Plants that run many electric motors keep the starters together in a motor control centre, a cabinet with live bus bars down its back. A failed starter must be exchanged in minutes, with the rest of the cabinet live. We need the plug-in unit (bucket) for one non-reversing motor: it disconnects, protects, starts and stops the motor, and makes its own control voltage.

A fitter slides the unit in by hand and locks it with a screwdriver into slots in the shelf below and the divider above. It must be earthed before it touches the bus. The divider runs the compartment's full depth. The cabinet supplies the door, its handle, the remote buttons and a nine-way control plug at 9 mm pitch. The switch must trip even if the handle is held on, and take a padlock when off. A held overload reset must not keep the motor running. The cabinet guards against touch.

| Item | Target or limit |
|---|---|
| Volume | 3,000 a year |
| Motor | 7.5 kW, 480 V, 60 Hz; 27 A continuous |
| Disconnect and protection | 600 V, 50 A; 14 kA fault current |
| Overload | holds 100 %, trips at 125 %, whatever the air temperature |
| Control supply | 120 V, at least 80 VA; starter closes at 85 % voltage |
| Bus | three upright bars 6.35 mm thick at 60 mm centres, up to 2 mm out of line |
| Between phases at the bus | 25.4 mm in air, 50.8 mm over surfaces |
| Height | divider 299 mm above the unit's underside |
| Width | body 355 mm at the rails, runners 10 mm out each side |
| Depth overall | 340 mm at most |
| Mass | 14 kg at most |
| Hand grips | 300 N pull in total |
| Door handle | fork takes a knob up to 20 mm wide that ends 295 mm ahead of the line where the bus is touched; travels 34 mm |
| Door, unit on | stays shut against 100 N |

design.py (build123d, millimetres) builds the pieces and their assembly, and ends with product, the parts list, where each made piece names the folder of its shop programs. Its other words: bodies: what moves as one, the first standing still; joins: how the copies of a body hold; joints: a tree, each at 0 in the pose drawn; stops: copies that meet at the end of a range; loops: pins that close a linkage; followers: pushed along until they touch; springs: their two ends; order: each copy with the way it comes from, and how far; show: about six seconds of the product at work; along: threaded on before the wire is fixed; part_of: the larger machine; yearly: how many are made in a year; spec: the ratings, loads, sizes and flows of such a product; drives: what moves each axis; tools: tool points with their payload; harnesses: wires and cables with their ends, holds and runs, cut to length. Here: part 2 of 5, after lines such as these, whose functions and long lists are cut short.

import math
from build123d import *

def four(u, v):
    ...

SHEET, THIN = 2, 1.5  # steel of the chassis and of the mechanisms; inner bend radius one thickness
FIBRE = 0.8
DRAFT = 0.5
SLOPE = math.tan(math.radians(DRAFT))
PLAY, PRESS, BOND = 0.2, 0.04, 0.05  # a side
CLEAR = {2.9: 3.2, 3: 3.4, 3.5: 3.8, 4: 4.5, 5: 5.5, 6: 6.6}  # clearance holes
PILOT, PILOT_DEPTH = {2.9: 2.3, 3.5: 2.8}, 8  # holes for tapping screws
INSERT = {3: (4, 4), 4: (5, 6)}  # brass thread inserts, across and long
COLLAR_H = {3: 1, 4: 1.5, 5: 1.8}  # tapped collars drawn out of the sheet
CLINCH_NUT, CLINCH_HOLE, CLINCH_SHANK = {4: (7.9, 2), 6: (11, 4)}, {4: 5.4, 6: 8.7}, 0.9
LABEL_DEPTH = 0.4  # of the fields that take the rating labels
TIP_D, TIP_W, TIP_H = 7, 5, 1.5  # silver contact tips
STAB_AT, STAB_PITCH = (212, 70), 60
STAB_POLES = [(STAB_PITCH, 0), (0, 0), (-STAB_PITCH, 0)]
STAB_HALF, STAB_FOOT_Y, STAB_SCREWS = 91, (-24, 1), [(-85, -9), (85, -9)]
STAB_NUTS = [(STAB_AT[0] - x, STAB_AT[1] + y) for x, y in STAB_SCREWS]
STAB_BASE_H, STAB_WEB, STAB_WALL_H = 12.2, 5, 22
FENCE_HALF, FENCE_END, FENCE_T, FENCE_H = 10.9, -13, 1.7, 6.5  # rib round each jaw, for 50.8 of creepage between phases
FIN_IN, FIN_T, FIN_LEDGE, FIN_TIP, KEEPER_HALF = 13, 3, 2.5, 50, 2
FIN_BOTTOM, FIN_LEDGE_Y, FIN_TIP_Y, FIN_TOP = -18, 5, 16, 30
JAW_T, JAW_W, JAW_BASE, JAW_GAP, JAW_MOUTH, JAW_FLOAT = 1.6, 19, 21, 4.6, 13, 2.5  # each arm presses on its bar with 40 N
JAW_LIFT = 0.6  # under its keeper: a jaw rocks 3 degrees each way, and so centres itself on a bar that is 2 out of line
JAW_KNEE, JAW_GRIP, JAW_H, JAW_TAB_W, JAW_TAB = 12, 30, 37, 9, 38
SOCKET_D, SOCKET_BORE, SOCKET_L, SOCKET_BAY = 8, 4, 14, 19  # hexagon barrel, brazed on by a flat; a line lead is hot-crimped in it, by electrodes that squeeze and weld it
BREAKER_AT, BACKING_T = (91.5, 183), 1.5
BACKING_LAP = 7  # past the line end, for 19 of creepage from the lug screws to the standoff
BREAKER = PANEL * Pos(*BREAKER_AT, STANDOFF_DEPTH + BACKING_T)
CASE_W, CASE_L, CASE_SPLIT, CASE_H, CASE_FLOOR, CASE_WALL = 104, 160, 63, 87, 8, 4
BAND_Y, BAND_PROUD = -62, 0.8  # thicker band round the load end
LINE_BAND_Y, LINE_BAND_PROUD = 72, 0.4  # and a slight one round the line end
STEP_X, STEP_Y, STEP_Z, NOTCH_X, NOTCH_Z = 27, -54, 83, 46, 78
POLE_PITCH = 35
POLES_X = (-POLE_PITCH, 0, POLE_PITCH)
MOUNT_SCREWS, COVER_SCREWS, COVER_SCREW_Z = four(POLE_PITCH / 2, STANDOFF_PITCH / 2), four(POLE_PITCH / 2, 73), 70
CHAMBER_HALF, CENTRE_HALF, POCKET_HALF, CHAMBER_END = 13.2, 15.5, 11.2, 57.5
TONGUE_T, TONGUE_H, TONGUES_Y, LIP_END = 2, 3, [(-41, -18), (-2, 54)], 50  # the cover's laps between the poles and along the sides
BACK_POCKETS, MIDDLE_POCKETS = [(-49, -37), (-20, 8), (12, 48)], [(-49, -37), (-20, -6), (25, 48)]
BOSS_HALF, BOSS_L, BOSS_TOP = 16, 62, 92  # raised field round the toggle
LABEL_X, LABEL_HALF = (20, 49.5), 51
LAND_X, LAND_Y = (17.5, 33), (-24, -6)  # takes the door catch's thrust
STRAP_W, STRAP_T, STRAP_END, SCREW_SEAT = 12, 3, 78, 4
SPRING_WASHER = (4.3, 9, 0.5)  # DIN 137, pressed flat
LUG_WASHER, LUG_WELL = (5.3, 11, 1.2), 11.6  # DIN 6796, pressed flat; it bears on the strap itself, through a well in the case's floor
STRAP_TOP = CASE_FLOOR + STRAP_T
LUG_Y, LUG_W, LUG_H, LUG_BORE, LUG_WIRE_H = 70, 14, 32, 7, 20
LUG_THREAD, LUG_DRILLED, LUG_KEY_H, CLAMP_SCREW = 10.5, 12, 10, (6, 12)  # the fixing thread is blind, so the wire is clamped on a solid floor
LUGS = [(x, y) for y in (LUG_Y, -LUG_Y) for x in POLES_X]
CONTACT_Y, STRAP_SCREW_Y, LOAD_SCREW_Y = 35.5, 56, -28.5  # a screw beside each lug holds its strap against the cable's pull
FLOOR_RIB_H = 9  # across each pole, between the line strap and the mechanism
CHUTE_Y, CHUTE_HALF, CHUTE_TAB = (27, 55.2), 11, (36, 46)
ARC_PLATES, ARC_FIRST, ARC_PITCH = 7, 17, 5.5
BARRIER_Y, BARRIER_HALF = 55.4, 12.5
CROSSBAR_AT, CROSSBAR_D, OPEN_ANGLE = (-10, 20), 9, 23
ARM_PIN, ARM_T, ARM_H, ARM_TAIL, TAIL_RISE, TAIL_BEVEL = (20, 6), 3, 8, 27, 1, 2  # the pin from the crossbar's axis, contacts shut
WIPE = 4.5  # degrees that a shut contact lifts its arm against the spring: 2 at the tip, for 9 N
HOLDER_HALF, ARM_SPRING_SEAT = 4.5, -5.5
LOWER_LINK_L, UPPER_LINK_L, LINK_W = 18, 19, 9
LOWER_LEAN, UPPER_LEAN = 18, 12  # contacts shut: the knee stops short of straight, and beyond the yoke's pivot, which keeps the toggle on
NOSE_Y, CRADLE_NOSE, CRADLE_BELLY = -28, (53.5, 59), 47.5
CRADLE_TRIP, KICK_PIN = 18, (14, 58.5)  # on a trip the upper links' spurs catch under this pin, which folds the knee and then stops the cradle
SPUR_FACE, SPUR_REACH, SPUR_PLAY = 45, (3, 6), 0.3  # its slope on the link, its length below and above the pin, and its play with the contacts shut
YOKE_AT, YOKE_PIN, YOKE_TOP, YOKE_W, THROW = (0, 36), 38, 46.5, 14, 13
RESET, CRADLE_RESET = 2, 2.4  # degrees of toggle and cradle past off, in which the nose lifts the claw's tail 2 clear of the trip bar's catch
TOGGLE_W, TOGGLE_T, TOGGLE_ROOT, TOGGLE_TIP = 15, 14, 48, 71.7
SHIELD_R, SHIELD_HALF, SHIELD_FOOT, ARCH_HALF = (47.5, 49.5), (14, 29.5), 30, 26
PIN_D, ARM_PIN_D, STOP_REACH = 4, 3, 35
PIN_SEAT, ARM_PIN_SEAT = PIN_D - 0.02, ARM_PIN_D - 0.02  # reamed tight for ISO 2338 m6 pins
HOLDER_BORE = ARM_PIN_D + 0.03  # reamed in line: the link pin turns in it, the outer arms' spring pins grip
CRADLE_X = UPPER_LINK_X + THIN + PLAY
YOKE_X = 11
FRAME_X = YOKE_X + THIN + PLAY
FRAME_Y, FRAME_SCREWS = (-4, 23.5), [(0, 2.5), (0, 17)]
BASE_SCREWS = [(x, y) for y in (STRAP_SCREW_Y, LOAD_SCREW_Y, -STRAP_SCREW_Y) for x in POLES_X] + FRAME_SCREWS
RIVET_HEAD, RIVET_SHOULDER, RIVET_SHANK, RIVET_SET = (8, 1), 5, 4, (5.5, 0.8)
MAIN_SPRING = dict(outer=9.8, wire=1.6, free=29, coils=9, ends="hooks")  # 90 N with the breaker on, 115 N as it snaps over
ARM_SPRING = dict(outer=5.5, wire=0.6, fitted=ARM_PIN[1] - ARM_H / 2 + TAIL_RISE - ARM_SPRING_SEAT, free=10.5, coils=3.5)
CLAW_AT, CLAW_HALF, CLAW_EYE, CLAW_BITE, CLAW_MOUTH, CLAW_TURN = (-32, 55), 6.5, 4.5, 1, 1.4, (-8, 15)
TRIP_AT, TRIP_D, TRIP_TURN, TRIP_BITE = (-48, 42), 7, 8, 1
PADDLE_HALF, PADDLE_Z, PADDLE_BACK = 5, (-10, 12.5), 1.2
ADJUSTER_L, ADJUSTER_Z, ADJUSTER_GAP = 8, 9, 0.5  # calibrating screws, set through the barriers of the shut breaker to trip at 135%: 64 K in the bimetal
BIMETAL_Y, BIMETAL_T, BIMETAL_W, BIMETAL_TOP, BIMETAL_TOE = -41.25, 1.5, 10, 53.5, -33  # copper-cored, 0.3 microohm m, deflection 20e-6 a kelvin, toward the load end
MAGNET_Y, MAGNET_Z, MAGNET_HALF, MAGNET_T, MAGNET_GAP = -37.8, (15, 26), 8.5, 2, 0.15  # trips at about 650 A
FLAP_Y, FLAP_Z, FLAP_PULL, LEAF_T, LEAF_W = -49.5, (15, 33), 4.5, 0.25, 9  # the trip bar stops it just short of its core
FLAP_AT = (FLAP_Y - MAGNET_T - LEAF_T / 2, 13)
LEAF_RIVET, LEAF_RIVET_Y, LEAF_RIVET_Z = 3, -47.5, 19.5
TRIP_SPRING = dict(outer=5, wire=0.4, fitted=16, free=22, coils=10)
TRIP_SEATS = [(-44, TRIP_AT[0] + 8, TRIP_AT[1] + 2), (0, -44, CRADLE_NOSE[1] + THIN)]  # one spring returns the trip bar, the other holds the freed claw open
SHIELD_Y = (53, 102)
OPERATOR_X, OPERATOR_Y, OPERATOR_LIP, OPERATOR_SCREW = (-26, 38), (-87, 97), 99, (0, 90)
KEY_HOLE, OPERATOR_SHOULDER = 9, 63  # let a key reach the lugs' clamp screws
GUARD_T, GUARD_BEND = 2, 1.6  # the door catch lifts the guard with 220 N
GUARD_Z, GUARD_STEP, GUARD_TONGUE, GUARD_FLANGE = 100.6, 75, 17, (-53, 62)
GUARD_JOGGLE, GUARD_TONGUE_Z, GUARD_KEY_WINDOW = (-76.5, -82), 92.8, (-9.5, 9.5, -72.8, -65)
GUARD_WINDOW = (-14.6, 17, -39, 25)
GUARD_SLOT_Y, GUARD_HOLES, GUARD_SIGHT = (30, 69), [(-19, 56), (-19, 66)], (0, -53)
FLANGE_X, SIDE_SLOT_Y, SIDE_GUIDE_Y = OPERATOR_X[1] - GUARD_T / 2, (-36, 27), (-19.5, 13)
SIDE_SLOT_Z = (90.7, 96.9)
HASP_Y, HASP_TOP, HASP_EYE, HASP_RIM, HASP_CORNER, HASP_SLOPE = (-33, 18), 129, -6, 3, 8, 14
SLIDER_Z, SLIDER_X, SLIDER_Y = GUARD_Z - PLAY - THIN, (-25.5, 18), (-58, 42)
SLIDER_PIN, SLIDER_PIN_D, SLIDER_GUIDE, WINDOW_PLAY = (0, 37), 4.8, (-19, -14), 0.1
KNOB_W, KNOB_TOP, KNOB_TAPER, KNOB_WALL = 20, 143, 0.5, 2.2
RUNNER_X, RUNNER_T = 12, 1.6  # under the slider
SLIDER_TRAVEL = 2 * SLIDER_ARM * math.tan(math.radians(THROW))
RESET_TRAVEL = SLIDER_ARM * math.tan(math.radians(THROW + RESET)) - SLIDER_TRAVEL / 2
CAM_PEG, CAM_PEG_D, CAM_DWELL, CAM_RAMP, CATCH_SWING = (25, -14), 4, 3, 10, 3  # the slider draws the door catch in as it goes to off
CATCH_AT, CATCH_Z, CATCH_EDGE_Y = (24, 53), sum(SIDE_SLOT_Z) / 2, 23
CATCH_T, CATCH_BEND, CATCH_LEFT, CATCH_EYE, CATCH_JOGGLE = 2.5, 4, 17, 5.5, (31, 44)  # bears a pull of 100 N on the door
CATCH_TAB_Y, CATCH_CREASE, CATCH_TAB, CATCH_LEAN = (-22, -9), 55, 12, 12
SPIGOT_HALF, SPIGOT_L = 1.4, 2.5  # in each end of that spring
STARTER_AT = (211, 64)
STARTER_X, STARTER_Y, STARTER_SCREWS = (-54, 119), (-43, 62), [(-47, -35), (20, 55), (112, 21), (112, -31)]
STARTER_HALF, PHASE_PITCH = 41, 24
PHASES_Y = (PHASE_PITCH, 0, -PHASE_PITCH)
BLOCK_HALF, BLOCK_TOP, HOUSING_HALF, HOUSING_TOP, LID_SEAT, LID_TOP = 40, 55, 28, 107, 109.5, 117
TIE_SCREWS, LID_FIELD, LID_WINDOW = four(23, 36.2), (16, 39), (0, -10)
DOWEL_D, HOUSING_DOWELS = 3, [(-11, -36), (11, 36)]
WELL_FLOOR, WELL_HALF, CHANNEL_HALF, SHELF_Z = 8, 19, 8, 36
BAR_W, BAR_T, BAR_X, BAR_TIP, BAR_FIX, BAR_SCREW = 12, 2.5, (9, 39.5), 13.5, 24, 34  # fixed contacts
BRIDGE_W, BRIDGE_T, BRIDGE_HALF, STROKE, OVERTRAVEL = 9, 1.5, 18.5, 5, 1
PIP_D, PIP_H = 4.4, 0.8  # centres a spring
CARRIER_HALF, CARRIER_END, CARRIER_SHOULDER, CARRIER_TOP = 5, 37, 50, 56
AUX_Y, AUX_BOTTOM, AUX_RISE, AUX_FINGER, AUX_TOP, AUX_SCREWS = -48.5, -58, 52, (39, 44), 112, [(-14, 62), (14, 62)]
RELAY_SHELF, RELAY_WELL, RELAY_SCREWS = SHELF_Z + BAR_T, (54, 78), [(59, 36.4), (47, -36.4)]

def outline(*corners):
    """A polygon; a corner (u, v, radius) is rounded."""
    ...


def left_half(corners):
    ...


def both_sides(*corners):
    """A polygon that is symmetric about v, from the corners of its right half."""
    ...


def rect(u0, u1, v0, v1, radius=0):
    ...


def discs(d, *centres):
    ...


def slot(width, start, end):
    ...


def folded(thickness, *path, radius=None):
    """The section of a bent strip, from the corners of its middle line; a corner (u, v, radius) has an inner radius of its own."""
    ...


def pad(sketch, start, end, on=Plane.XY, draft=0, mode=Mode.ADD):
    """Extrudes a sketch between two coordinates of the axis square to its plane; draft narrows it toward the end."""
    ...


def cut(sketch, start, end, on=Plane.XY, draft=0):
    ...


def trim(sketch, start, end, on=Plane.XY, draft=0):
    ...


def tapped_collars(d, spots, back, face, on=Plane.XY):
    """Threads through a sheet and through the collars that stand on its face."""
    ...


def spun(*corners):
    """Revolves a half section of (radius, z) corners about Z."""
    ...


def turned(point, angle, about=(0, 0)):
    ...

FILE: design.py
def jaw_fence(over=0):
    inner, outer, end = FENCE_HALF - over, FENCE_HALF + FENCE_T + over, FIN_TOP - 1 + 10 * over
    return both_sides((inner, FENCE_END + over), (inner, end), (outer, end), (outer, FENCE_END - FENCE_T - over, 1.5))


def make_stab_base():
    wide = FIN_IN + FIN_T
    with BuildPart() as base:
        pad(rect(-STAB_HALF, STAB_HALF, *STAB_FOOT_Y, 2), 0, STAB_BASE_H, draft=DRAFT)
        with Locations(*STAB_POLES):
            pad(rect(-wide, wide, FIN_BOTTOM, FIN_TOP, 1), 0, STAB_BASE_H, draft=DRAFT)
            pad(jaw_fence(), STAB_BASE_H, STAB_BASE_H + FENCE_H, draft=DRAFT)
            cut(rect(4 - wide, wide - 4, STAB_FOOT_Y[0] + 4, SOCKET_BAY - 4, 2), 0, STAB_BASE_H - 4, draft=DRAFT)  # coring
            cut(rect(0.4 - FENCE_HALF, FENCE_HALF - 0.4, SOCKET_BAY, FIN_TOP + 3, 2), STAB_BASE_H, 0, draft=DRAFT)
        with GridLocations(STAB_PITCH, 0, 2, 1):
            cut(rect(wide - STAB_PITCH / 2, STAB_PITCH / 2 - wide, STAB_FOOT_Y[0] + 4, STAB_FOOT_Y[1] - 4, 2), 0, STAB_BASE_H - 4, draft=DRAFT)
        cut(discs(CLEAR[6] + 0.3, *STAB_SCREWS), 0, STAB_BASE_H, draft=DRAFT)
    return base.part


def make_stab_cap():
    """Six shroud fins; a keeper between each jaw's arms traps it in its pocket."""
    wide, pocket, web = FIN_IN + FIN_T, (JAW_W + JAW_FLOAT) / 2, STAB_BASE_H + STAB_WEB
    with BuildPart() as cap:
        pad(rect(-STAB_HALF, STAB_HALF, *STAB_FOOT_Y, 2), STAB_BASE_H, web, draft=DRAFT)
        with Locations(*STAB_POLES):
            pad(both_sides((wide + FIN_LEDGE, FIN_BOTTOM), (wide + FIN_LEDGE, FIN_LEDGE_Y), (wide, FIN_LEDGE_Y), (wide, FIN_TOP)), STAB_BASE_H, FIN_TIP, draft=DRAFT)
            cut(rect(-FIN_IN, FIN_IN, FIN_BOTTOM - 2, FIN_TOP + 2), FIN_TIP, STAB_WALL_H, draft=DRAFT)
            cut(rect(0.3 - FIN_IN, FIN_IN - 0.3, pocket + 4, FIN_TOP + 2), STAB_WALL_H, STAB_BASE_H, draft=DRAFT)
            cut(jaw_fence(PLAY), STAB_BASE_H, STAB_BASE_H + FENCE_H + PLAY, draft=DRAFT)
            for side in (-1, 1):
                cut(rect(side * KEEPER_HALF, side * (FIN_IN - 1), -pocket, pocket), STAB_BASE_H, STAB_WALL_H, draft=DRAFT)
            cut(rect(-JAW_TAB_W / 2 - 0.7, JAW_TAB_W / 2 + 0.7, -pocket, pocket + 6), STAB_BASE_H, STAB_BASE_H + JAW_T + JAW_LIFT, draft=DRAFT)
        cut(outline((FIN_TOP, STAB_WALL_H - 1), (FIN_TOP, FIN_TIP), (FIN_TIP_Y, FIN_TIP)), -STAB_HALF, STAB_HALF, Plane.YZ)
        cut(discs(CLEAR[6] + 0.1, *STAB_SCREWS), STAB_BASE_H, web, draft=DRAFT)
    return cap.part


def make_stab_jaw():
    arm = [((JAW_BASE - JAW_T) / 2, JAW_T / 2), ((JAW_BASE - JAW_T) / 2, JAW_KNEE), ((JAW_GAP + JAW_T) / 2 - 0.4, JAW_GRIP), (JAW_MOUTH / 2, JAW_H)]
    with BuildPart() as jaw:
        pad(folded(JAW_T, *left_half(arm), *arm, radius=2 * JAW_T), -JAW_W / 2, JAW_W / 2, Plane.XZ)
        fillet([edge for edge in jaw.edges() if abs(edge.center().Z - JAW_H) < 0.01], 3)
        pad(rect(-JAW_TAB_W / 2, JAW_TAB_W / 2, 0, JAW_TAB, 1.5), 0, JAW_T)
    return jaw.part


def make_lead_socket():
    with BuildPart() as socket:
        with BuildSketch(Plane.XZ):
            RegularPolygon(SOCKET_D / 2, 6, major_radius=False, rotation=90)
            Circle(SOCKET_BORE / 2, mode=Mode.SUBTRACT)
        extrude(amount=SOCKET_L)
    return socket.part


# ---------------------------------------------------------------- breaker

def bearing_angle(start, end):
    """The turn about X that points +Z from one (Y, Z) to another."""
    return math.degrees(math.atan2(start[0] - end[0], end[1] - start[1]))


def open_lean(top):
    """The upper links' lean with the contacts open, hanging from this place."""
    span = math.dist(ARM_OPEN, top)
    return bearing_angle(ARM_OPEN, top) - math.degrees(math.acos((span ** 2 + UPPER_LINK_L ** 2 - LOWER_LINK_L ** 2) / (2 * span * UPPER_LINK_L)))


# The linkage with the breaker on, and off
ARM_SHUT = (CROSSBAR_AT[0] + ARM_PIN[0], CROSSBAR_AT[1] + ARM_PIN[1])
KNEE_SHUT = turned((ARM_SHUT[0], ARM_SHUT[1] + LOWER_LINK_L), LOWER_LEAN, ARM_SHUT)
LINK_TOP = turned((KNEE_SHUT[0], KNEE_SHUT[1] + UPPER_LINK_L), UPPER_LEAN, KNEE_SHUT)
ARM_OPEN = turned(ARM_SHUT, OPEN_ANGLE, CROSSBAR_AT)
LINK_SWING = open_lean(LINK_TOP)
KNEE = turned((LINK_TOP[0], LINK_TOP[1] - UPPER_LINK_L), LINK_SWING, LINK_TOP)
SPRING_PIN = turned((YOKE_AT[0], YOKE_AT[1] + YOKE_PIN), THROW, YOKE_AT)
CRADLE_AT = turned((CROSSBAR_AT[0] + STOP_REACH, ARM_SHUT[1] + (ARM_H + PIN_D) / 2), OPEN_ANGLE, CROSSBAR_AT)  # its pin also stops the middle arm
MAIN_SPRING["fitted"] = math.dist(KNEE, SPRING_PIN) + PIN_D + MAIN_SPRING["wire"]
CROSSBAR = BREAKER * Pos(0, *CROSSBAR_AT) * Rot(OPEN_ANGLE, 0, 0)
YOKE = BREAKER * Pos(0, *YOKE_AT) * Rot(THROW, 0, 0)


def case_outline():
    x, y = CASE_W / 2, CASE_L / 2
    return both_sides((x + BAND_PROUD, -y, 1.5), (x + BAND_PROUD, BAND_Y), (x, BAND_Y + 2), (x, LINE_BAND_Y - 1), (x + LINE_BAND_PROUD, LINE_BAND_Y), (x + LINE_BAND_PROUD, y, 1.5))


def case_laps(over=0):
    wall, half, lip = (CENTRE_HALF + POLE_PITCH - CHAMBER_HALF) / 2, TONGUE_T / 2 + over, POLE_PITCH + CHAMBER_HALF
    with BuildSketch() as sketch:
        for way in (-1, 1):
            add(rect(way * (lip + PLAY - 12 * over), way * (lip + TONGUE_T - PLAY + over), -LIP_END - 5 * over, LIP_END + 5 * over))
            for low, high in TONGUES_Y:
                add(rect(way * wall - half, way * wall + half, low - 5 * over, high + 5 * over, 0.6))
    return sketch.sketch


def make_breaker_base():
    end, rib = CASE_L / 2 + 2, POCKET_HALF + 0.3
    with BuildPart() as base:
        pad(case_outline(), CASE_SPLIT, 0, draft=DRAFT)
        for x in POLES_X:
            wide = CHAMBER_HALF if x else CENTRE_HALF
            stages = [(POCKET_HALF, -end), (CHAMBER_HALF, -CHAMBER_END), (rib, 0.7 - BARRIER_Y), (wide, 3 - BARRIER_Y), (rib, FRAME_Y[1] + 0.8),
                      (CHAMBER_HALF, CHUTE_Y[0] - 0.7), (POCKET_HALF, CHAMBER_END), (POCKET_HALF, end)]
            with Locations((x, 0)):
                cut(both_sides(*[(half, y) for (half, low), (_, high) in zip(stages, stages[1:]) for y in (low, high)]), CASE_SPLIT, CASE_FLOOR, draft=DRAFT)
                with Locations(*four(LUG_W / 2 + PLAY + 2.5, LUG_Y)):  # cheeks that keep the lugs from turning
                    pad(rect(-2.5, 2.5, -LUG_W / 2 - 1, LUG_W / 2 + 1), CASE_FLOOR, STRAP_TOP + LUG_KEY_H, draft=DRAFT)
                pad(rect(-rib, rib, FRAME_Y[1] + 0.8, CHUTE_Y[0] - 0.7), CASE_FLOOR, CASE_FLOOR + FLOOR_RIB_H, draft=DRAFT)
                cut(discs(2 * LEAF_RIVET + 1, (0, LEAF_RIVET_Y)), CASE_FLOOR, CASE_FLOOR - 2, draft=DRAFT)
                for span in BACK_POCKETS if x else MIDDLE_POCKETS:
                    cut(rect(-POCKET_HALF, POCKET_HALF, *span, 3), 0, SCREW_SEAT, draft=DRAFT)
        with Locations(TRIP_SEATS[0][:2]):  # the trip bar's tail rests on this rib
            pad(rect(-5, 0, -1.5, 1.5), CASE_FLOOR, TRIP_AT[1] - 1.5, draft=DRAFT)
        cut(case_laps(PLAY), CASE_SPLIT, CASE_SPLIT - TONGUE_H - PLAY, draft=DRAFT)
        for (y, z), d in ((CROSSBAR_AT, CROSSBAR_D), (TRIP_AT, TRIP_D)):  # journals in the walls between the poles
            r = (d + PLAY) / 2
            cut(outline((y - r, z), (y + r, z), (y + r + 0.4, CASE_SPLIT), (y - r - 0.4, CASE_SPLIT)) + discs(2 * r, (y, z)), -POLE_PITCH, POLE_PITCH, Plane.YZ)
        cut(discs(LUG_WELL, *LUGS), 0, CASE_FLOOR, draft=DRAFT)
        cut(discs(SPRING_WASHER[1] + 1, *BASE_SCREWS), 0, SCREW_SEAT + SPRING_WASHER[2], draft=DRAFT)
        cut(discs(CLEAR[4], *BASE_SCREWS), SCREW_SEAT, CASE_FLOOR, draft=DRAFT)
        cut(discs(6.5, *MOUNT_SCREWS), CASE_SPLIT, 0, draft=DRAFT)
        with Locations(*COVER_SCREWS):
            cut(discs(PILOT[3.5]), CASE_SPLIT, CASE_SPLIT - 11)
            cut(discs(6.5), 0, CASE_SPLIT / 3, draft=DRAFT)
    return base.part


def shield_arch():
    """The room that the toggle's shield runs in."""
    with BuildPart() as arch:
        pad(discs(2 * SHIELD_R[1] + 1, YOKE_AT), -POLE_PITCH, POLE_PITCH, Plane.YZ)
        trim(rect(-SHIELD_HALF[0] - 0.6, SHIELD_HALF[0] + 0.6, -BOSS_L / 2, BOSS_L / 2), CASE_SPLIT, BOSS_TOP, draft=DRAFT)
    return arch.part


def make_breaker_cover():
    end, inner, side = CASE_L / 2 + 2, CASE_H - CASE_WALL, CASE_W / 2 + 2
    on, reset = ([turned((TOGGLE_T / 2 - rise * SLOPE, YOKE_AT[1] + TOGGLE_ROOT + rise), -lean, YOKE_AT) for rise in (-2, 15)] for lean in (THROW, THROW + RESET))
    trip_stop = (TRIP_SEATS[0][1] - TRIP_AT[0] + 2) * math.tan(math.radians(TRIP_TURN))
    with BuildPart() as cover:
        pad(case_outline(), CASE_SPLIT, CASE_H, draft=DRAFT)
        pad(rect(-BOSS_HALF, BOSS_HALF, -BOSS_L / 2, BOSS_L / 2, 3), CASE_H, BOSS_TOP, draft=10)
        with PolarLocations(0, 2):
            cut(rect(*LABEL_X, -LABEL_HALF, LABEL_HALF, 1.5), CASE_H, CASE_H - LABEL_DEPTH, draft=DRAFT)
        pad(rect(*LAND_X, *LAND_Y, 2), CASE_H - LABEL_DEPTH, CATCH_Z - CATCH_T / 2 - PLAY, draft=DRAFT)
        pad(case_laps(), CASE_SPLIT, CASE_SPLIT - TONGUE_H, draft=DRAFT)
        cut(rect(-side, side, SHIELD_Y[0], end), CASE_H, CASE_H - FIBRE, draft=DRAFT)
        for way in (-1, 1):
            cut(rect(way * STEP_X, way * side, -end, STEP_Y), CASE_H, STEP_Z, draft=DRAFT)
            cut(rect(way * NOTCH_X, way * side, BAND_Y, STEP_Y - 0.5), STEP_Z, NOTCH_Z, draft=DRAFT)
        for x in POLES_X:
            wide = CHAMBER_HALF if x else CENTRE_HALF
            cut(rect(x - wide, x + wide, 4 - BARRIER_Y, BARRIER_Y - 4, 2), CASE_SPLIT, inner, draft=DRAFT)
            for way in (-1, 1):  # ways in to the lugs' screws
                cut(slot(17, (x, way * (LUG_Y - 2)), (x, way * (end + 5))), CASE_H, CASE_SPLIT, draft=DRAFT)
        pad(rect(-CENTRE_HALF - 1, CENTRE_HALF + 1, -ARCH_HALF, ARCH_HALF), inner, inner - 6, draft=DRAFT)
        add(shield_arch(), mode=Mode.SUBTRACT)
        with BuildPart(mode=Mode.SUBTRACT):  # the slot's ends stop the toggle
            pad(outline(*on, *left_half(reset)), -BOSS_HALF, BOSS_HALF, Plane.YZ)
            trim(rect(-TOGGLE_W / 2 - 0.5, TOGGLE_W / 2 + 0.5, -BOSS_L / 2, BOSS_L / 2), BOSS_TOP, CASE_SPLIT, draft=DRAFT)
        for (y, z), d in ((CROSSBAR_AT, CROSSBAR_D), (TRIP_AT, TRIP_D)):  # tongues that shut the journals
            for way in (-1, 1):
                pad(rect(way * (CENTRE_HALF + 0.3), way * (POLE_PITCH - CHAMBER_HALF - 0.3), y - d / 2 + 0.4, y + d / 2 - 0.4), CASE_SPLIT, z + (d + PLAY) / 2, draft=DRAFT)
        for (x, y, z), lift in zip(TRIP_SEATS, (trip_stop, 4)):  # spring seats with spigots; the first is the trip bar's stop
            pad(discs(TRIP_SPRING["outer"] + 1, (x, y)), inner, z + TRIP_SPRING["fitted"], draft=DRAFT)
            pad(discs(3.4, (x, y)), z + TRIP_SPRING["fitted"], z + lift, draft=DRAFT)
        cut(discs(CLEAR[4] + 0.4, *MOUNT_SCREWS), CASE_SPLIT, CASE_H, draft=DRAFT)
        cut(discs(7.8, *COVER_SCREWS), CASE_H, COVER_SCREW_Z, draft=DRAFT)
        cut(discs(CLEAR[3.5] + 0.1, *COVER_SCREWS), CASE_SPLIT, COVER_SCREW_Z, draft=DRAFT)
    return cover.part


def make_breaker_backing():
    with BuildPart() as backing:
        pad(rect(-CASE_W / 2 - 1.5, CASE_W / 2 + 1.5, -CASE_L / 2, CASE_L / 2 + BACKING_LAP, 1), -BACKING_T, 0)
        cut(discs(CLEAR[4], *MOUNT_SCREWS), -BACKING_T, 0)
    return backing.part


def make_line_strap():
    with BuildPart() as strap:
        pad(rect(-STRAP_W / 2, STRAP_W / 2, CONTACT_Y - 5, STRAP_END, 1.5), 0, STRAP_T)
        cut(discs(CLEAR[5], (0, LUG_Y)), 0, STRAP_T)
        cut(discs(4, (0, STRAP_SCREW_Y)), 0, STRAP_T)
    return strap.part


def make_load_strap():
    with BuildPart() as strap:
        pad(rect(-STRAP_W / 2, STRAP_W / 2, -STRAP_END, LOAD_SCREW_Y + 6, 1.5), 0, STRAP_T)
        cut(discs(CLEAR[5], (0, -LUG_Y)), 0, STRAP_T)
        cut(discs(LEAF_RIVET + 0.1, (0, LEAF_RIVET_Y)), 0, STRAP_T)
        cut(discs(4, (0, LOAD_SCREW_Y), (0, -STRAP_SCREW_Y)), 0, STRAP_T)
    return strap.part


def make_lug():
    """The clamp screw is narrower than the bore, and runs down to its floor."""
    with BuildPart() as lug:
        pad(rect(-LUG_W / 2, LUG_W / 2, -LUG_W / 2, LUG_W / 2), 0, LUG_H)
        cut(discs(LUG_BORE, (0, LUG_WIRE_H)), -LUG_W, LUG_W, Plane.XZ)
        cut(discs(CLAMP_SCREW[0]), LUG_WIRE_H, LUG_H)
        cut(discs(5), 0, LUG_THREAD)
        cut(discs(4.2), 0, LUG_DRILLED)
    return lug.part


def make_arc_plate():
    with BuildPart() as plate:
        pad(rect(-CHUTE_HALF, CHUTE_HALF, CHUTE_Y[0] + 1, CHUTE_Y[1] - 2.2, 1), 0, THIN)
        pad(rect(-CHUTE_HALF - THIN, CHUTE_HALF + THIN, CHUTE_TAB[0] - PRESS, CHUTE_TAB[1] + PRESS), 0, THIN)
        cut(both_sides((7, CHUTE_Y[0]), (4.5, CONTACT_Y + 6, 3), (1, CONTACT_Y + 10, 0.8)), 0, THIN)
    return plate.part


def make_chute_side():
    with BuildPart() as side:
        pad(rect(*CHUTE_Y, CASE_FLOOR, CASE_SPLIT - PLAY), -THIN / 2, THIN / 2, Plane.YZ)
        with Locations(*[(0, 0, ARC_FIRST + k * ARC_PITCH) for k in range(ARC_PLATES)]):
            cut(rect(*CHUTE_TAB, 0, THIN), -THIN, THIN, Plane.YZ)
    return side.part


def make_end_barrier():
    key = TRIP_AT[1] + ADJUSTER_Z
    with BuildPart() as barrier:
        pad(rect(-BARRIER_HALF, BARRIER_HALF, CASE_FLOOR, CASE_SPLIT - PLAY), 0, THIN, Plane.XZ)
        cut(rect(-STRAP_W / 2 - PLAY, STRAP_W / 2 + PLAY, CASE_FLOOR, STRAP_TOP + PLAY), 0, THIN, Plane.XZ)
        cut(rect(-CLEAR[4] / 2, CLEAR[4] / 2, STRAP_TOP, STRAP_TOP + THIN), 0, THIN, Plane.XZ)  # over the tip of the strap's screw
        cut(discs(3, *[(x, z) for x in (-6.5, 0, 6.5) for z in (key, key + 6.5)]), 0, THIN, Plane.XZ)  # gas vents; one passes the calibrating key
    return barrier.part


def crossbar_moulding():
    hub, (pin_y, pin_z) = 6.5, ARM_PIN
    with BuildPart() as bar:
        pad(discs(CROSSBAR_D), -POLE_PITCH, POLE_PITCH, Plane.YZ)
        for way in (-1, 1):  # thrust collars
            pad(discs(12), way * (POLE_PITCH - CHAMBER_HALF + 0.7), way * POLE_PITCH, Plane.YZ)
        for x in POLES_X:
            with Locations((x, 0)):
                for top in (-8, 6.5):
                    pad(rect(-8, 8, -hub, hub), 0, top, draft=DRAFT)
                for top in (-3, pin_z + 4.5):
                    pad(rect(-HOLDER_HALF, HOLDER_HALF, 0, pin_y + 5), 0, top, draft=DRAFT)
                cut(rect(-ARM_T / 2 - PLAY, ARM_T / 2 + PLAY, pin_y - 1, pin_y + 6), pin_z + 5, pin_z - ARM_H / 2, draft=DRAFT)
                cut(rect(-ARM_T / 2 - PLAY, ARM_T / 2 + PLAY, -hub - 1, pin_y + 1), pin_z + 5, PLAY, draft=DRAFT)
                cut(discs(ARM_SPRING["outer"] + 0.7), pin_z + 5, ARM_SPRING_SEAT, draft=DRAFT)
    return bar.part


def make_crossbar():
    with BuildPart() as bar:
        add(crossbar_moulding())
        cut(discs(HOLDER_BORE, ARM_PIN), -CASE_W / 2, CASE_W / 2, Plane.YZ)
    return bar.part


ARM_TIP = (CONTACT_Y - ARM_SHUT[0], STRAP_TOP + 2 * TIP_H - ARM_SHUT[1])


def make_contact_arm():
    (y, z), half = ARM_TIP, ARM_H / 2
    tail, seat = [(-ARM_TAIL, TAIL_RISE - half), (-ARM_TAIL / 2, TAIL_RISE - half), (-ARM_H, -half)], [turned((y + u, z), -WIPE) for u in (-4, 4)]
    with BuildPart() as arm:
        pad(outline(*tail, (y - 11, -half, 3), *seat, (y + 4, -half, 3), (y - 5, half, 3), (TAIL_BEVEL - ARM_TAIL, half, 1.5), (-ARM_TAIL, 2 * TAIL_RISE - half)), -ARM_T / 2, ARM_T / 2, Plane.YZ)
        cut(discs(ARM_PIN_D + 0.1), -ARM_T, ARM_T, Plane.YZ)
    return arm.part


def make_lower_link():
    with BuildPart() as link:
        pad(slot(LINK_W, (0, 0), (0, LOWER_LINK_L)), -THIN / 2, THIN / 2, Plane.YZ)
        cut(discs(ARM_PIN_SEAT), -THIN, THIN, Plane.YZ)
        cut(discs(PIN_D + 0.1, (0, LOWER_LINK_L)), -THIN, THIN, Plane.YZ)
    return link.part


def make_upper_link():
    pin = turned((KICK_PIN[0] - KNEE_SHUT[0], KICK_PIN[1] - KNEE_SHUT[1]), -UPPER_LEAN)
    tip, root = (turned((pin[0] - PIN_D / 2 - SPUR_PLAY, pin[1] + way * reach), SPUR_FACE, pin) for way, reach in zip((-1, 1), SPUR_REACH))
    with BuildPart() as link:
        pad(slot(LINK_W, (0, 0), (0, UPPER_LINK_L)) + outline((0, -LINK_W / 2 + 1), (*tip, 1.5), root, (0, UPPER_LINK_L + 2)), -THIN / 2, THIN / 2, Plane.YZ)
        cut(discs(PIN_SEAT), -THIN, THIN, Plane.YZ)
        cut(discs(RIVET_SHOULDER + 0.1, (0, UPPER_LINK_L)), -THIN, THIN, Plane.YZ)
    return link.part


def rivet_section(lever, plate, upset):
    """For a lever and a plate of these thicknesses, with its tail upset to a head, or still straight."""
    (across, high), (set_d, set_h), neck, shank = RIVET_HEAD, RIVET_SET, lever + 2 * PLAY, RIVET_SHANK / 2
    end = -plate - set_h * (1 if upset else (set_d / RIVET_SHANK) ** 2)
    tail = [(set_d / 2, end), (set_d / 2, -plate), (shank, -plate)] if upset else [(shank, end)]
    return [(0, end), *tail, (shank, 0), (RIVET_SHOULDER / 2, 0), (RIVET_SHOULDER / 2, neck), (across / 2, neck), (across / 2, neck + high - 0.4), (across / 2 - 0.6, neck + high), (0, neck + high)]


def make_shoulder_rivet(upset=True):
    """Z = 0 is the shoulder's seat on the plate that it is set in."""
    with BuildPart() as rivet:
        spun(*rivet_section(THIN, THIN, upset))
    return rivet.part


def make_slider_rivet(upset=True):
    with BuildPart() as rivet:
        spun(*rivet_section(THIN, GUARD_T, upset))
    return rivet.part


def make_catch_rivet(upset=True):
    with BuildPart() as rivet:
        spun(*rivet_section(CATCH_T, GUARD_T, upset))
    return rivet.part


def make_cradle(stock=0):
    """A U whose bridge lies in the claw, with a stop for the knee. Its horn holds the toggle midway after a trip, and takes the push that resets it."""
    side, nose, (low, high), (y, z) = CRADLE_X + THIN / 2, NOSE_Y, CRADLE_NOSE, CRADLE_AT
    knee_stop, back = KNEE_SHUT[0] + PIN_D / 2, LINK_TOP[1] + LINK_W / 2
    stop = [(*turned((KICK_PIN[0] - PIN_D / 2, KICK_PIN[1] + v), CRADLE_TRIP, CRADLE_AT), 3) for v in (-5, 10.5)]
    tripped, reset = (turned(turned(SPRING_PIN, -toggle, YOKE_AT), turn, CRADLE_AT) for toggle, turn in ((THROW, CRADLE_TRIP), (-RESET, -CRADLE_RESET)))
    foot, tip = (turned((pin[0] - PIN_D / 2, pin[1] + v), bearing_angle(tripped, reset), pin) for pin, v in ((tripped, -3.5), (reset, 0)))
    with BuildPart() as cradle:
        pad(folded(THIN, (-side, y + 5), (-side, nose + THIN / 2), (side, nose + THIN / 2), (side, y + 5)), YOKE_AT[1], CASE_H)
        trim(outline((nose, low), (nose + 8, low), (foot[0], CRADLE_BELLY), (knee_stop, CRADLE_BELLY, 2), (knee_stop, z - 5, 1), (y + 5, z - 5, 4), (y + 5, z + 5, 4), *stop, (LINK_TOP[0], back), foot, tip,
                     (tip[0] - 5, tip[1] - 2, 2), (nose + 8, high - 0.5, 2), (nose + 5, high - 0.5), (nose + 4.5, high + stock), (nose, high + stock)), -FRAME_X, FRAME_X, Plane.YZ)
        cut(discs(PIN_D + 0.1, CRADLE_AT), -FRAME_X, FRAME_X, Plane.YZ)
        cut(discs(RIVET_SHANK, LINK_TOP), -FRAME_X, FRAME_X, Plane.YZ)
    return cradle.part


def make_mechanism_frame():
    side, floor, top, (rear, front) = FRAME_X + THIN / 2, CASE_FLOOR + THIN / 2, KICK_PIN[1] + 5.5, FRAME_Y
    z, eye, claw_z = YOKE_AT[1], CLAW_AT[0] - CLAW_EYE, CLAW_AT[1]
    with BuildPart() as frame:
        pad(folded(THIN, (-side, top), (-side, floor), (side, floor), (side, top)), eye, front, Plane.XZ)
        trim(outline((rear, CASE_FLOOR), (front, CASE_FLOOR), (front, top, 4), (KICK_PIN[0] - 6, top, 4), (YOKE_AT[0], claw_z - 2, 4), (eye, claw_z + CLAW_EYE + 1, 3.5), (eye, claw_z - CLAW_EYE, 4),
                     (rear, z - 9, 4)), -CENTRE_HALF, CENTRE_HALF, Plane.YZ)
        cut(discs(PIN_SEAT, CRADLE_AT, KICK_PIN), -CENTRE_HALF, CENTRE_HALF, Plane.YZ)
        cut(discs(RIVET_SHANK, YOKE_AT), -CENTRE_HALF, CENTRE_HALF, Plane.YZ)
        cut(discs(ARM_PIN_D + 0.1, CLAW_AT), -CENTRE_HALF, CENTRE_HALF, Plane.YZ)
        cut(discs(CLINCH_HOLE[4], *FRAME_SCREWS), CASE_FLOOR, CASE_FLOOR + THIN)
    return frame.part


def make_yoke():
    side, top, eye = YOKE_X + THIN / 2, YOKE_TOP - THIN / 2, LINK_W / 2
    with BuildPart() as yoke:
        pad(folded(THIN, (-side, -eye), (-side, top), (side, top), (side, -eye)), -YOKE_W / 2, YOKE_W / 2, Plane.XZ)
        trim(both_sides((eye - 0.2, -eye, eye - 0.2), (YOKE_W / 2, YOKE_PIN - 6), (YOKE_W / 2, YOKE_TOP)), -CENTRE_HALF, CENTRE_HALF, Plane.YZ)
        cut(discs(RIVET_SHOULDER + 0.1), -CENTRE_HALF, CENTRE_HALF, Plane.YZ)
        cut(discs(PIN_SEAT, (0, YOKE_PIN)), -CENTRE_HALF, CENTRE_HALF, Plane.YZ)
    return yoke.part


def shield_outline():
    x, y = SHIELD_HALF
    return rect(-x, x, -y, y)


def make_toggle():
    seat = YOKE_W / 2
    with BuildPart() as toggle:
        pad(discs(2 * SHIELD_R[1]) - discs(2 * SHIELD_R[0]), -CENTRE_HALF, CENTRE_HALF, Plane.YZ)
        trim(shield_outline(), SHIELD_FOOT, SHIELD_R[1] + 1, draft=DRAFT)
        pad(rect(-7, 7, -seat - 3, seat + 3), TOGGLE_ROOT, YOKE_TOP - 3, draft=DRAFT)
        pad(rect(-TOGGLE_W / 2, TOGGLE_W / 2, -TOGGLE_T / 2, TOGGLE_T / 2), TOGGLE_ROOT, TOGGLE_TIP, draft=DRAFT)
        fillet(toggle.edges().filter_by(Axis.X).group_by(Axis.Z)[-1], TOGGLE_T / 2 - 1)
        cut(rect(-8, 8, PRESS - seat, seat - PRESS), YOKE_TOP - 3, YOKE_TOP)
        cut(discs(8), YOKE_TOP, TOGGLE_TIP - 6, draft=DRAFT)
    return toggle.part


def make_trip_bar():
    """A bimetal pushes a paddle's top, an armature its foot; either draws the catch from under the claw's tail."""
    (down, up), (bore, thick), (tail_x, tail_y, tail_z) = PADDLE_Z, INSERT[3], TRIP_SEATS[0]
    with BuildPart() as bar:
        pad(discs(TRIP_D), -POLE_PITCH, POLE_PITCH, Plane.YZ)
        for x in POLES_X:
            wide = CHAMBER_HALF - 0.6 if x else 10
            with Locations((x, 0)):
                for top in (-4, 4):
                    pad(rect(-wide, wide, -3.8, 3.8), 0, top, draft=DRAFT)
                pad(rect(-PADDLE_HALF, PADDLE_HALF, -PADDLE_BACK, thick / 2), 0, down, draft=DRAFT)
                pad(rect(-PADDLE_HALF, PADDLE_HALF, -thick / 2, thick / 2), 0, up, draft=DRAFT)
        pad(rect(-PADDLE_HALF, PADDLE_HALF, -thick / 2, TRIP_BITE / 2 + 0.15), 0, CRADLE_NOSE[1] - TRIP_AT[1], draft=DRAFT)
        cut(discs(bore, *[(x, ADJUSTER_Z) for x in POLES_X]), -thick, thick, Plane.XZ)
        for top in (-1.5, tail_z - TRIP_AT[1]):
            pad(rect(tail_x - 3, tail_x + 3, 0, tail_y - TRIP_AT[0] + 3), 0, top, draft=DRAFT)
    return bar.part


def make_latch_claw():
    """A channel whose web holds the cradle's nose down. On a reset the nose bears on the two jaws and turns it shut."""
    side, web, eye = CLAW_HALF - THIN / 2, CRADLE_NOSE[1] - CLAW_AT[1] + THIN / 2, CLAW_EYE
    lip, tail, jaw = NOSE_Y + CLAW_BITE - CLAW_AT[0], TRIP_AT[0] - TRIP_BITE / 2 - CLAW_AT[0], CRADLE_NOSE[0] - CLAW_MOUTH - CLAW_AT[1]
    throat, flat = lip - CLAW_BITE - 0.8, CLAW_HALF - 2 * THIN
    with BuildPart() as claw:
        pad(folded(THIN, (-side, jaw - 3), (-side, web), (side, web), (side, jaw - 3)), -eye, lip + 1, Plane.XZ)
        trim(outline((-eye, web + THIN), (-eye, jaw - 3, 3), (lip, jaw - 3, 2), (lip, jaw), (throat, jaw), (throat, 0), (throat - 1.2, web + THIN)), -CLAW_HALF, CLAW_HALF, Plane.YZ)
        pad(rect(-flat, flat, tail, lip), web - THIN / 2, web + THIN / 2)
        cut(discs(ARM_PIN_SEAT), -CLAW_HALF, CLAW_HALF, Plane.YZ)
    return claw.part


def make_breaker_bimetal():
    foot = STRAP_TOP + BIMETAL_T / 2
    with BuildPart() as bimetal:
        pad(folded(BIMETAL_T, (BIMETAL_TOE, foot), (BIMETAL_Y, foot), (BIMETAL_Y, BIMETAL_TOP)), -BIMETAL_W / 2, BIMETAL_W / 2, Plane.YZ)
    return bimetal.part


def make_trip_core():
    """A U that stands on the bimetal's foot, clear of its blade; its poles are cut to the slope of the armature when that is pulled in."""
    side, foot, (low, high) = MAGNET_HALF - MAGNET_T / 2, STRAP_TOP + BIMETAL_T, MAGNET_Z
    swept = [turned((FLAP_Y + MAGNET_GAP, z), -FLAP_PULL, FLAP_AT) for z in (FLAP_AT[1], FLAP_Z[1])]
    with BuildPart() as magnet:
        pad(folded(MAGNET_T, (-side, FLAP_Y), (-side, MAGNET_Y), (side, MAGNET_Y), (side, FLAP_Y)), foot, high)
        cut(outline(FLAP_AT, *swept, (FLAP_AT[0], FLAP_Z[1])), -MAGNET_HALF, MAGNET_HALF, Plane.YZ)
        cut(outline((FLAP_Y, foot), (BIMETAL_Y - MAGNET_T, foot), (FLAP_Y, low)), -MAGNET_HALF, MAGNET_HALF, Plane.YZ)
    return magnet.part


def make_trip_armature():
    with BuildPart() as armature:
        pad(rect(-MAGNET_HALF, MAGNET_HALF, *FLAP_Z, 1), FLAP_Y - MAGNET_T, FLAP_Y, Plane.XZ)
        cut(discs(LEAF_RIVET + 0.1, (0, LEAF_RIVET_Z)), FLAP_Y - MAGNET_T, FLAP_Y, Plane.XZ)
    return armature.part


def make_armature_leaf():
    foot, end = STRAP_TOP + LEAF_T / 2, 1.5 * LEAF_RIVET
    with BuildPart() as leaf:
        pad(folded(LEAF_T, (LEAF_RIVET_Y + end, foot), (FLAP_AT[0], foot), (FLAP_AT[0], LEAF_RIVET_Z + end), radius=2 * LEAF_T), -LEAF_W / 2, LEAF_W / 2, Plane.YZ)
        cut(discs(LEAF_RIVET + 0.1, (0, LEAF_RIVET_Y)), STRAP_TOP, STRAP_TOP + LEAF_T)
        cut(discs(LEAF_RIVET + 0.1, (0, LEAF_RIVET_Z)), FLAP_AT[0] - LEAF_T, FLAP_Y, Plane.XZ)
    return leaf.part


# ---------------------------------------------------------------- operator

def make_line_shield():
    with BuildPart() as shield:
        pad(rect(-CASE_W / 2 + 0.5, CASE_W / 2 - 0.5, SHIELD_Y[0] + PLAY, SHIELD_Y[1]), 0, FIBRE)
        cut(discs(CLEAR[4], *MOUNT_SCREWS[2:]), 0, FIBRE)
        cut(discs(6, OPERATOR_SCREW), 0, FIBRE)
    return shield.part


def make_operator_base():
    (left, right), (low, high), z = OPERATOR_X, OPERATOR_Y, CASE_H + SHEET / 2
    with BuildPart() as base:
        pad(folded(SHEET, (high, z), (low, z), (low, OPERATOR_LIP), radius=1), left, right, Plane.YZ)
        cut(rect(-left, right, low - SHEET, STEP_Y), CASE_H, OPERATOR_LIP)
        cut(rect(-left, right, OPERATOR_SHOULDER, high), CASE_H, CASE_H + SHEET)
        cut(rect(-BOSS_HALF - 0.5, BOSS_HALF + 0.5, -BOSS_L / 2 - 0.5, BOSS_L / 2 + 0.5, 3), CASE_H, CASE_H + SHEET)
        cut(discs(CLEAR[4], *MOUNT_SCREWS), CASE_H, CASE_H + SHEET)
        cut(rect(0, LAND_X[1] + 0.5, LAND_Y[0] - 0.5, LAND_Y[1] + 0.5, 2), CASE_H, CASE_H + SHEET)
        cut(discs(KEY_HOLE, (0, -LUG_Y), (0, LUG_Y)), CASE_H, CASE_H + SHEET)
        cut(discs(4, OPERATOR_SCREW), CASE_H, CASE_H + SHEET)
        cut(rect(-GUARD_TONGUE - PLAY, GUARD_TONGUE + PLAY, GUARD_TONGUE_Z - 3 * PLAY, GUARD_TONGUE_Z + GUARD_T + 4 * PLAY), low - SHEET, low + SHEET, Plane.XZ)
    return base.part

def side_slot():
    """Guides the door catch, and seats its spring on a spigot."""
    (low, high), (back, front), (start, stop) = SIDE_SLOT_Y, SIDE_SLOT_Z, SIDE_GUIDE_Y
    guide = CATCH_Z + CATCH_T / 2 + 2 * PLAY
    ramp = front - guide
    with BuildSketch() as sketch:
        add(outline((low, back), (high, back, 1.5), (high, front, 1.5), (stop + ramp, front), (stop, guide), (start, guide), (start - ramp, front), (low, front)))
        add(rect(low - SPIGOT_L, low + SPIGOT_L, CATCH_Z - SPIGOT_HALF, CATCH_Z + SPIGOT_HALF, 1), mode=Mode.SUBTRACT)
    return sketch.sketch


def hasp_outline(root):
    (low, high), top, rim, corner = HASP_Y, HASP_TOP, HASP_RIM, HASP_CORNER
    with BuildSketch() as sketch:
        add(outline((low, root), (low + HASP_SLOPE, top, 5), (high - corner, top, 5), (high, top - corner, 5), (high, root)))
        add(outline((HASP_EYE, root + 2, 3), (HASP_EYE, top - rim, 3), (high - corner - rim / 2, top - rim, 3), (high - rim, top - corner - rim / 2, 3), (high - rim, root + 2, 3)), mode=Mode.SUBTRACT)
    return sketch.sketch


def make_operator_guard():
    (left, right), (low, high) = OPERATOR_X, OPERATOR_Y
    foot, face, top, tongue = CASE_H + SHEET + GUARD_T / 2, GUARD_Z + GUARD_T / 2, GUARD_Z + GUARD_T, GUARD_TONGUE_Z + GUARD_T / 2
    hasp_x, hasp_root, fold, guide, shoulder = -KNOB_W / 2 - GUARD_T, top + 4, right - GUARD_T - GUARD_BEND, SLIDER_PIN_D / 2 + PLAY, low + 2
    with BuildPart() as guard:
        pad(folded(GUARD_T, (high, foot), (GUARD_STEP, foot), (GUARD_STEP, face), (GUARD_JOGGLE[0], face), (GUARD_JOGGLE[1], tongue), (low - 3, tongue), radius=GUARD_BEND), left, right, Plane.YZ)
        trim(outline((left, high, 2), (left, shoulder, 1), (-GUARD_TONGUE, shoulder), (-GUARD_TONGUE, low - 3, 1), (GUARD_TONGUE, low - 3, 1), (GUARD_TONGUE, shoulder), (-left, shoulder, 1),
                     (-left, GUARD_FLANGE[0], 4), (fold, GUARD_FLANGE[0]), (fold, GUARD_FLANGE[1]), (fold - GUARD_T, GUARD_FLANGE[1]), (fold - GUARD_T, high, 2)), CASE_H, top)
        pad(folded(GUARD_T, (fold - GUARD_T, face), (FLANGE_X, face), (FLANGE_X, CASE_H + SHEET), radius=GUARD_BEND), *GUARD_FLANGE, Plane.XZ)
        cut(side_slot(), fold, right, Plane.YZ)
        cut(rect(*GUARD_WINDOW, 1), GUARD_Z, top)
        # Padlock hasp, bent up out of the window
        pad(folded(GUARD_T, (GUARD_WINDOW[0] - 1, face), (hasp_x, face), (hasp_x, hasp_root), radius=GUARD_BEND), *HASP_Y, Plane.XZ)
        pad(hasp_outline(hasp_root), hasp_x - GUARD_T / 2, hasp_x + GUARD_T / 2, Plane.YZ)
        cut(rect(-guide, guide, *GUARD_SLOT_Y, 0.5), GUARD_Z, top)
        cut(discs(RIVET_SHANK, SLIDER_GUIDE, CATCH_AT), GUARD_Z, top)
        cut(discs(CLEAR[4], OPERATOR_SCREW), CASE_H, GUARD_Z)
        cut(discs(CLEAR[4], *GUARD_HOLES), GUARD_Z, top)
        cut(discs(8, GUARD_SIGHT), GUARD_Z, top)
        cut(rect(*GUARD_KEY_WINDOW, 3), GUARD_Z, top)
    return guard.part


def make_slider():
    """The door handle's fork takes its knob, whose hollow takes the toggle; two runners ride on the breaker's face, and a peg works the door catch."""
    (left, right), (low, high), (peg_x, peg_y), lean = SLIDER_X, SLIDER_Y, CAM_PEG, math.radians(THROW)
    window, side, half = (TOGGLE_T / 2 - 0.1) / math.cos(lean) + THIN / 2 * math.tan(lean), TOGGLE_W / 2 + 2 * PLAY, KNOB_W / 2
    ear = [(right, peg_y - 3 * CAM_PEG_D, 3), (peg_x + CAM_PEG_D, peg_y - CAM_PEG_D, 3), (peg_x + CAM_PEG_D, peg_y + CAM_PEG_D, 3), (right, peg_y + 3 * CAM_PEG_D, 3)]
    with BuildPart() as slider:
        pad(outline((left, low, 2), (right, low, 2), *ear, (right, high, 2), (left, high, 2)), 0, THIN, draft=DRAFT)
        with Locations((0, -SLIDER_TRAVEL / 2)):
            pad(rect(-half, half, -half, half, 3.5), THIN, KNOB_TOP - SLIDER_Z, draft=KNOB_TAPER)
            cut(rect(-side, side, -window - WINDOW_PLAY, window), 0, KNOB_TOP - KNOB_WALL - SLIDER_Z, draft=KNOB_TAPER)
        fillet(slider.edges().group_by(Axis.Z)[-1], 1.5)
        pad(discs(SLIDER_PIN_D, SLIDER_PIN), THIN, GUARD_Z + GUARD_T - SLIDER_Z, draft=DRAFT)
        pad(discs(CAM_PEG_D, CAM_PEG), 0, CATCH_Z - CATCH_T / 2 + PLAY - SLIDER_Z, draft=DRAFT)
        with GridLocations(2 * RUNNER_X, 0, 2, 1):
            pad(rect(-RUNNER_T / 2, RUNNER_T / 2, low + 2, high - 2), 0, BOSS_TOP + PLAY - SLIDER_Z, draft=DRAFT)
        cut(slot(RIVET_SHOULDER + 2 * PLAY, *[(SLIDER_GUIDE[0], SLIDER_GUIDE[1] + v) for v in (RESET_TRAVEL + 1, -SLIDER_TRAVEL - 1)]), 0, THIN, draft=DRAFT)
    return slider.part


def cam_window():
    """Its left edge bears on the slider's peg; the room at the right lets the door's release screw push the catch in with the breaker on."""
    x, y = CAM_PEG
    left, right, low, high = x - CAM_PEG_D / 2, x + CAM_PEG_D / 2 + 1, y - RESET_TRAVEL - CAM_DWELL, y + SLIDER_TRAVEL + CAM_DWELL
    swung_out = [(*turned((left, v), -CATCH_SWING, CATCH_AT), 1) for v in (y + CAM_DWELL + CAM_RAMP, high)]
    return outline((left, low, 1), (left, y + CAM_DWELL, 5), *swung_out, (right, high, 1), (right, low, 1))


def make_door_catch():
    """A joggled lever, sprung outward to hold the door shut while the breaker is on."""
    (x, y), (low, high), (foot, knee), edge, eye = CATCH_AT, CATCH_TAB_Y, CATCH_JOGGLE, OPERATOR_X[1], CATCH_EYE
    raised, crease, plate = GUARD_Z - PLAY - CATCH_T / 2, (CATCH_CREASE, CATCH_Z), (CATCH_Z - CATCH_T / 2, CATCH_Z + CATCH_T / 2)
    with BuildPart() as catch:
        pad(folded(CATCH_T, (CATCH_EDGE_Y, CATCH_Z), (foot, CATCH_Z), (knee, raised), (y + eye, raised), radius=CATCH_BEND), x - eye, x + eye, Plane.YZ)
        fillet(catch.edges().filter_by(Axis.Z).group_by(Axis.Y)[-1], eye - 1)
        pad(rect(CATCH_LEFT, edge, low, CATCH_EDGE_Y, 3), *plate)
        pad(folded(CATCH_T, (x, CATCH_Z), crease, turned((CATCH_CREASE + CATCH_TAB, CATCH_Z), CATCH_LEAN, crease), radius=CATCH_BEND), low, high, Plane.XZ)
        fillet(catch.edges().group_by(Axis.X)[-2], 1.5)
        pad(rect(FLANGE_X - SPIGOT_HALF, FLANGE_X + SPIGOT_HALF, low - SPIGOT_L, low + SPIGOT_L, 1), *plate)
        cut(cam_window(), *plate)
        cut(discs(RIVET_SHOULDER + PLAY, CATCH_AT), CATCH_Z, GUARD_Z)
    return catch.part


# ---------------------------------------------------------------- contactor

def stab_nut_room():
    return discs(CLINCH_NUT[6][0] + 2.5, Vector(STAB_NUTS[0]) - Vector(STARTER_AT))


def make_starter_plate():
    (left, right), (low, high), ear = STARTER_X, STARTER_Y, STARTER_SCREWS[1][0]
    with BuildPart() as plate:
        pad(outline((left, low, 4), (right, low, 4), (right, -low, 4), (ear + 12, -low), (ear + 12, high, 4), (ear - 12, high, 4), (ear - 12, -low), (left, -low, 4)), 0, SHEET)
        cut(discs(CLEAR[5], *STARTER_SCREWS), 0, SHEET)
        cut(stab_nut_room(), 0, SHEET)
        tapped_collars(4, TIE_SCREWS + RELAY_SCREWS, 0, SHEET)
    return plate.part


def tie_holes(spots, top):
    """Through a moulding that the starter plate's collars locate."""
    cut(discs(5.4, *spots), top, SHEET, draft=DRAFT)
    cut(discs(4 + SHEET + PLAY, *spots), SHEET, SHEET + COLLAR_H[4] + 0.5)


def contactor_outline(half):
    return rect(-half, half, -STARTER_HALF, STARTER_HALF, 1.5)


def make_contactor_base():
    with BuildPart() as base:
        pad(contactor_outline(BLOCK_HALF), BLOCK_TOP, SHEET, draft=DRAFT)
        with Locations(*[(0, y) for y in PHASES_Y]):
            cut(rect(-BLOCK_HALF - 1, BLOCK_HALF + 1, -CHANNEL_HALF, CHANNEL_HALF), BLOCK_TOP, SHELF_Z, draft=DRAFT)
            cut(rect(-WELL_HALF, WELL_HALF, 0.5 - CHANNEL_HALF, CHANNEL_HALF - 0.5), SHELF_Z, WELL_FLOOR, draft=DRAFT)
            with PolarLocations(0, 2):
                cut(rect(WELL_HALF + 2.5, BLOCK_HALF - 3, -CHANNEL_HALF, CHANNEL_HALF, 2), SHEET, SHELF_Z - 9, draft=DRAFT)
                cut(discs(PILOT[2.9], (BAR_FIX, 0)), SHELF_Z, SHELF_Z - 9)
                cut(discs(CLEAR[5], (BAR_SCREW, 0)), SHELF_Z, SHELF_Z - 9, draft=DRAFT)
        cut(rect(-CARRIER_HALF - 0.6, CARRIER_HALF + 0.6, -CARRIER_END - 0.6, CARRIER_END + 0.6), BLOCK_TOP, WELL_FLOOR, draft=DRAFT)
        cut(rect(-CARRIER_HALF - 0.4, CARRIER_HALF + 0.4, -STARTER_HALF - 1, -CARRIER_END), BLOCK_TOP, AUX_FINGER[0] - 1, draft=DRAFT)
        with GridLocations(32, 0, 2, 1):  # grooves in the upper wall
            cut(rect(-2.5, 2.5, STARTER_HALF - 3, STARTER_HALF + 1), BLOCK_TOP, 30, draft=DRAFT)
        cut(discs(DOWEL_D + PLAY, *HOUSING_DOWELS), BLOCK_TOP, BLOCK_TOP - DOWEL_D, draft=DRAFT)
        tie_holes(TIE_SCREWS, BLOCK_TOP)
    return base.part


def make_fixed_contact():
    with BuildPart() as bar:
        pad(rect(*BAR_X, -BAR_W / 2, BAR_W / 2, 1.5), 0, BAR_T)
        cut(discs(CLEAR[2.9], (BAR_FIX, 0)), 0, BAR_T)
        cut(discs(5, (BAR_SCREW, 0)), 0, BAR_T)
    return bar.part


def bridge_blank():
    with BuildPart() as blank:
        pad(rect(-BRIDGE_HALF, BRIDGE_HALF, -BRIDGE_W / 2, BRIDGE_W / 2, 2), -BRIDGE_T, 0)
    return blank.part


def make_bridge():
    """Z = 0 is the face that bears the tips; a half-sheared pip centres it on its spring."""
    with BuildPart() as bridge:
        add(bridge_blank())
        pad(discs(PIP_D), -BRIDGE_T - PIP_H, -BRIDGE_T)
        cut(discs(PIP_D), -PIP_H, 0)
    return bridge.part
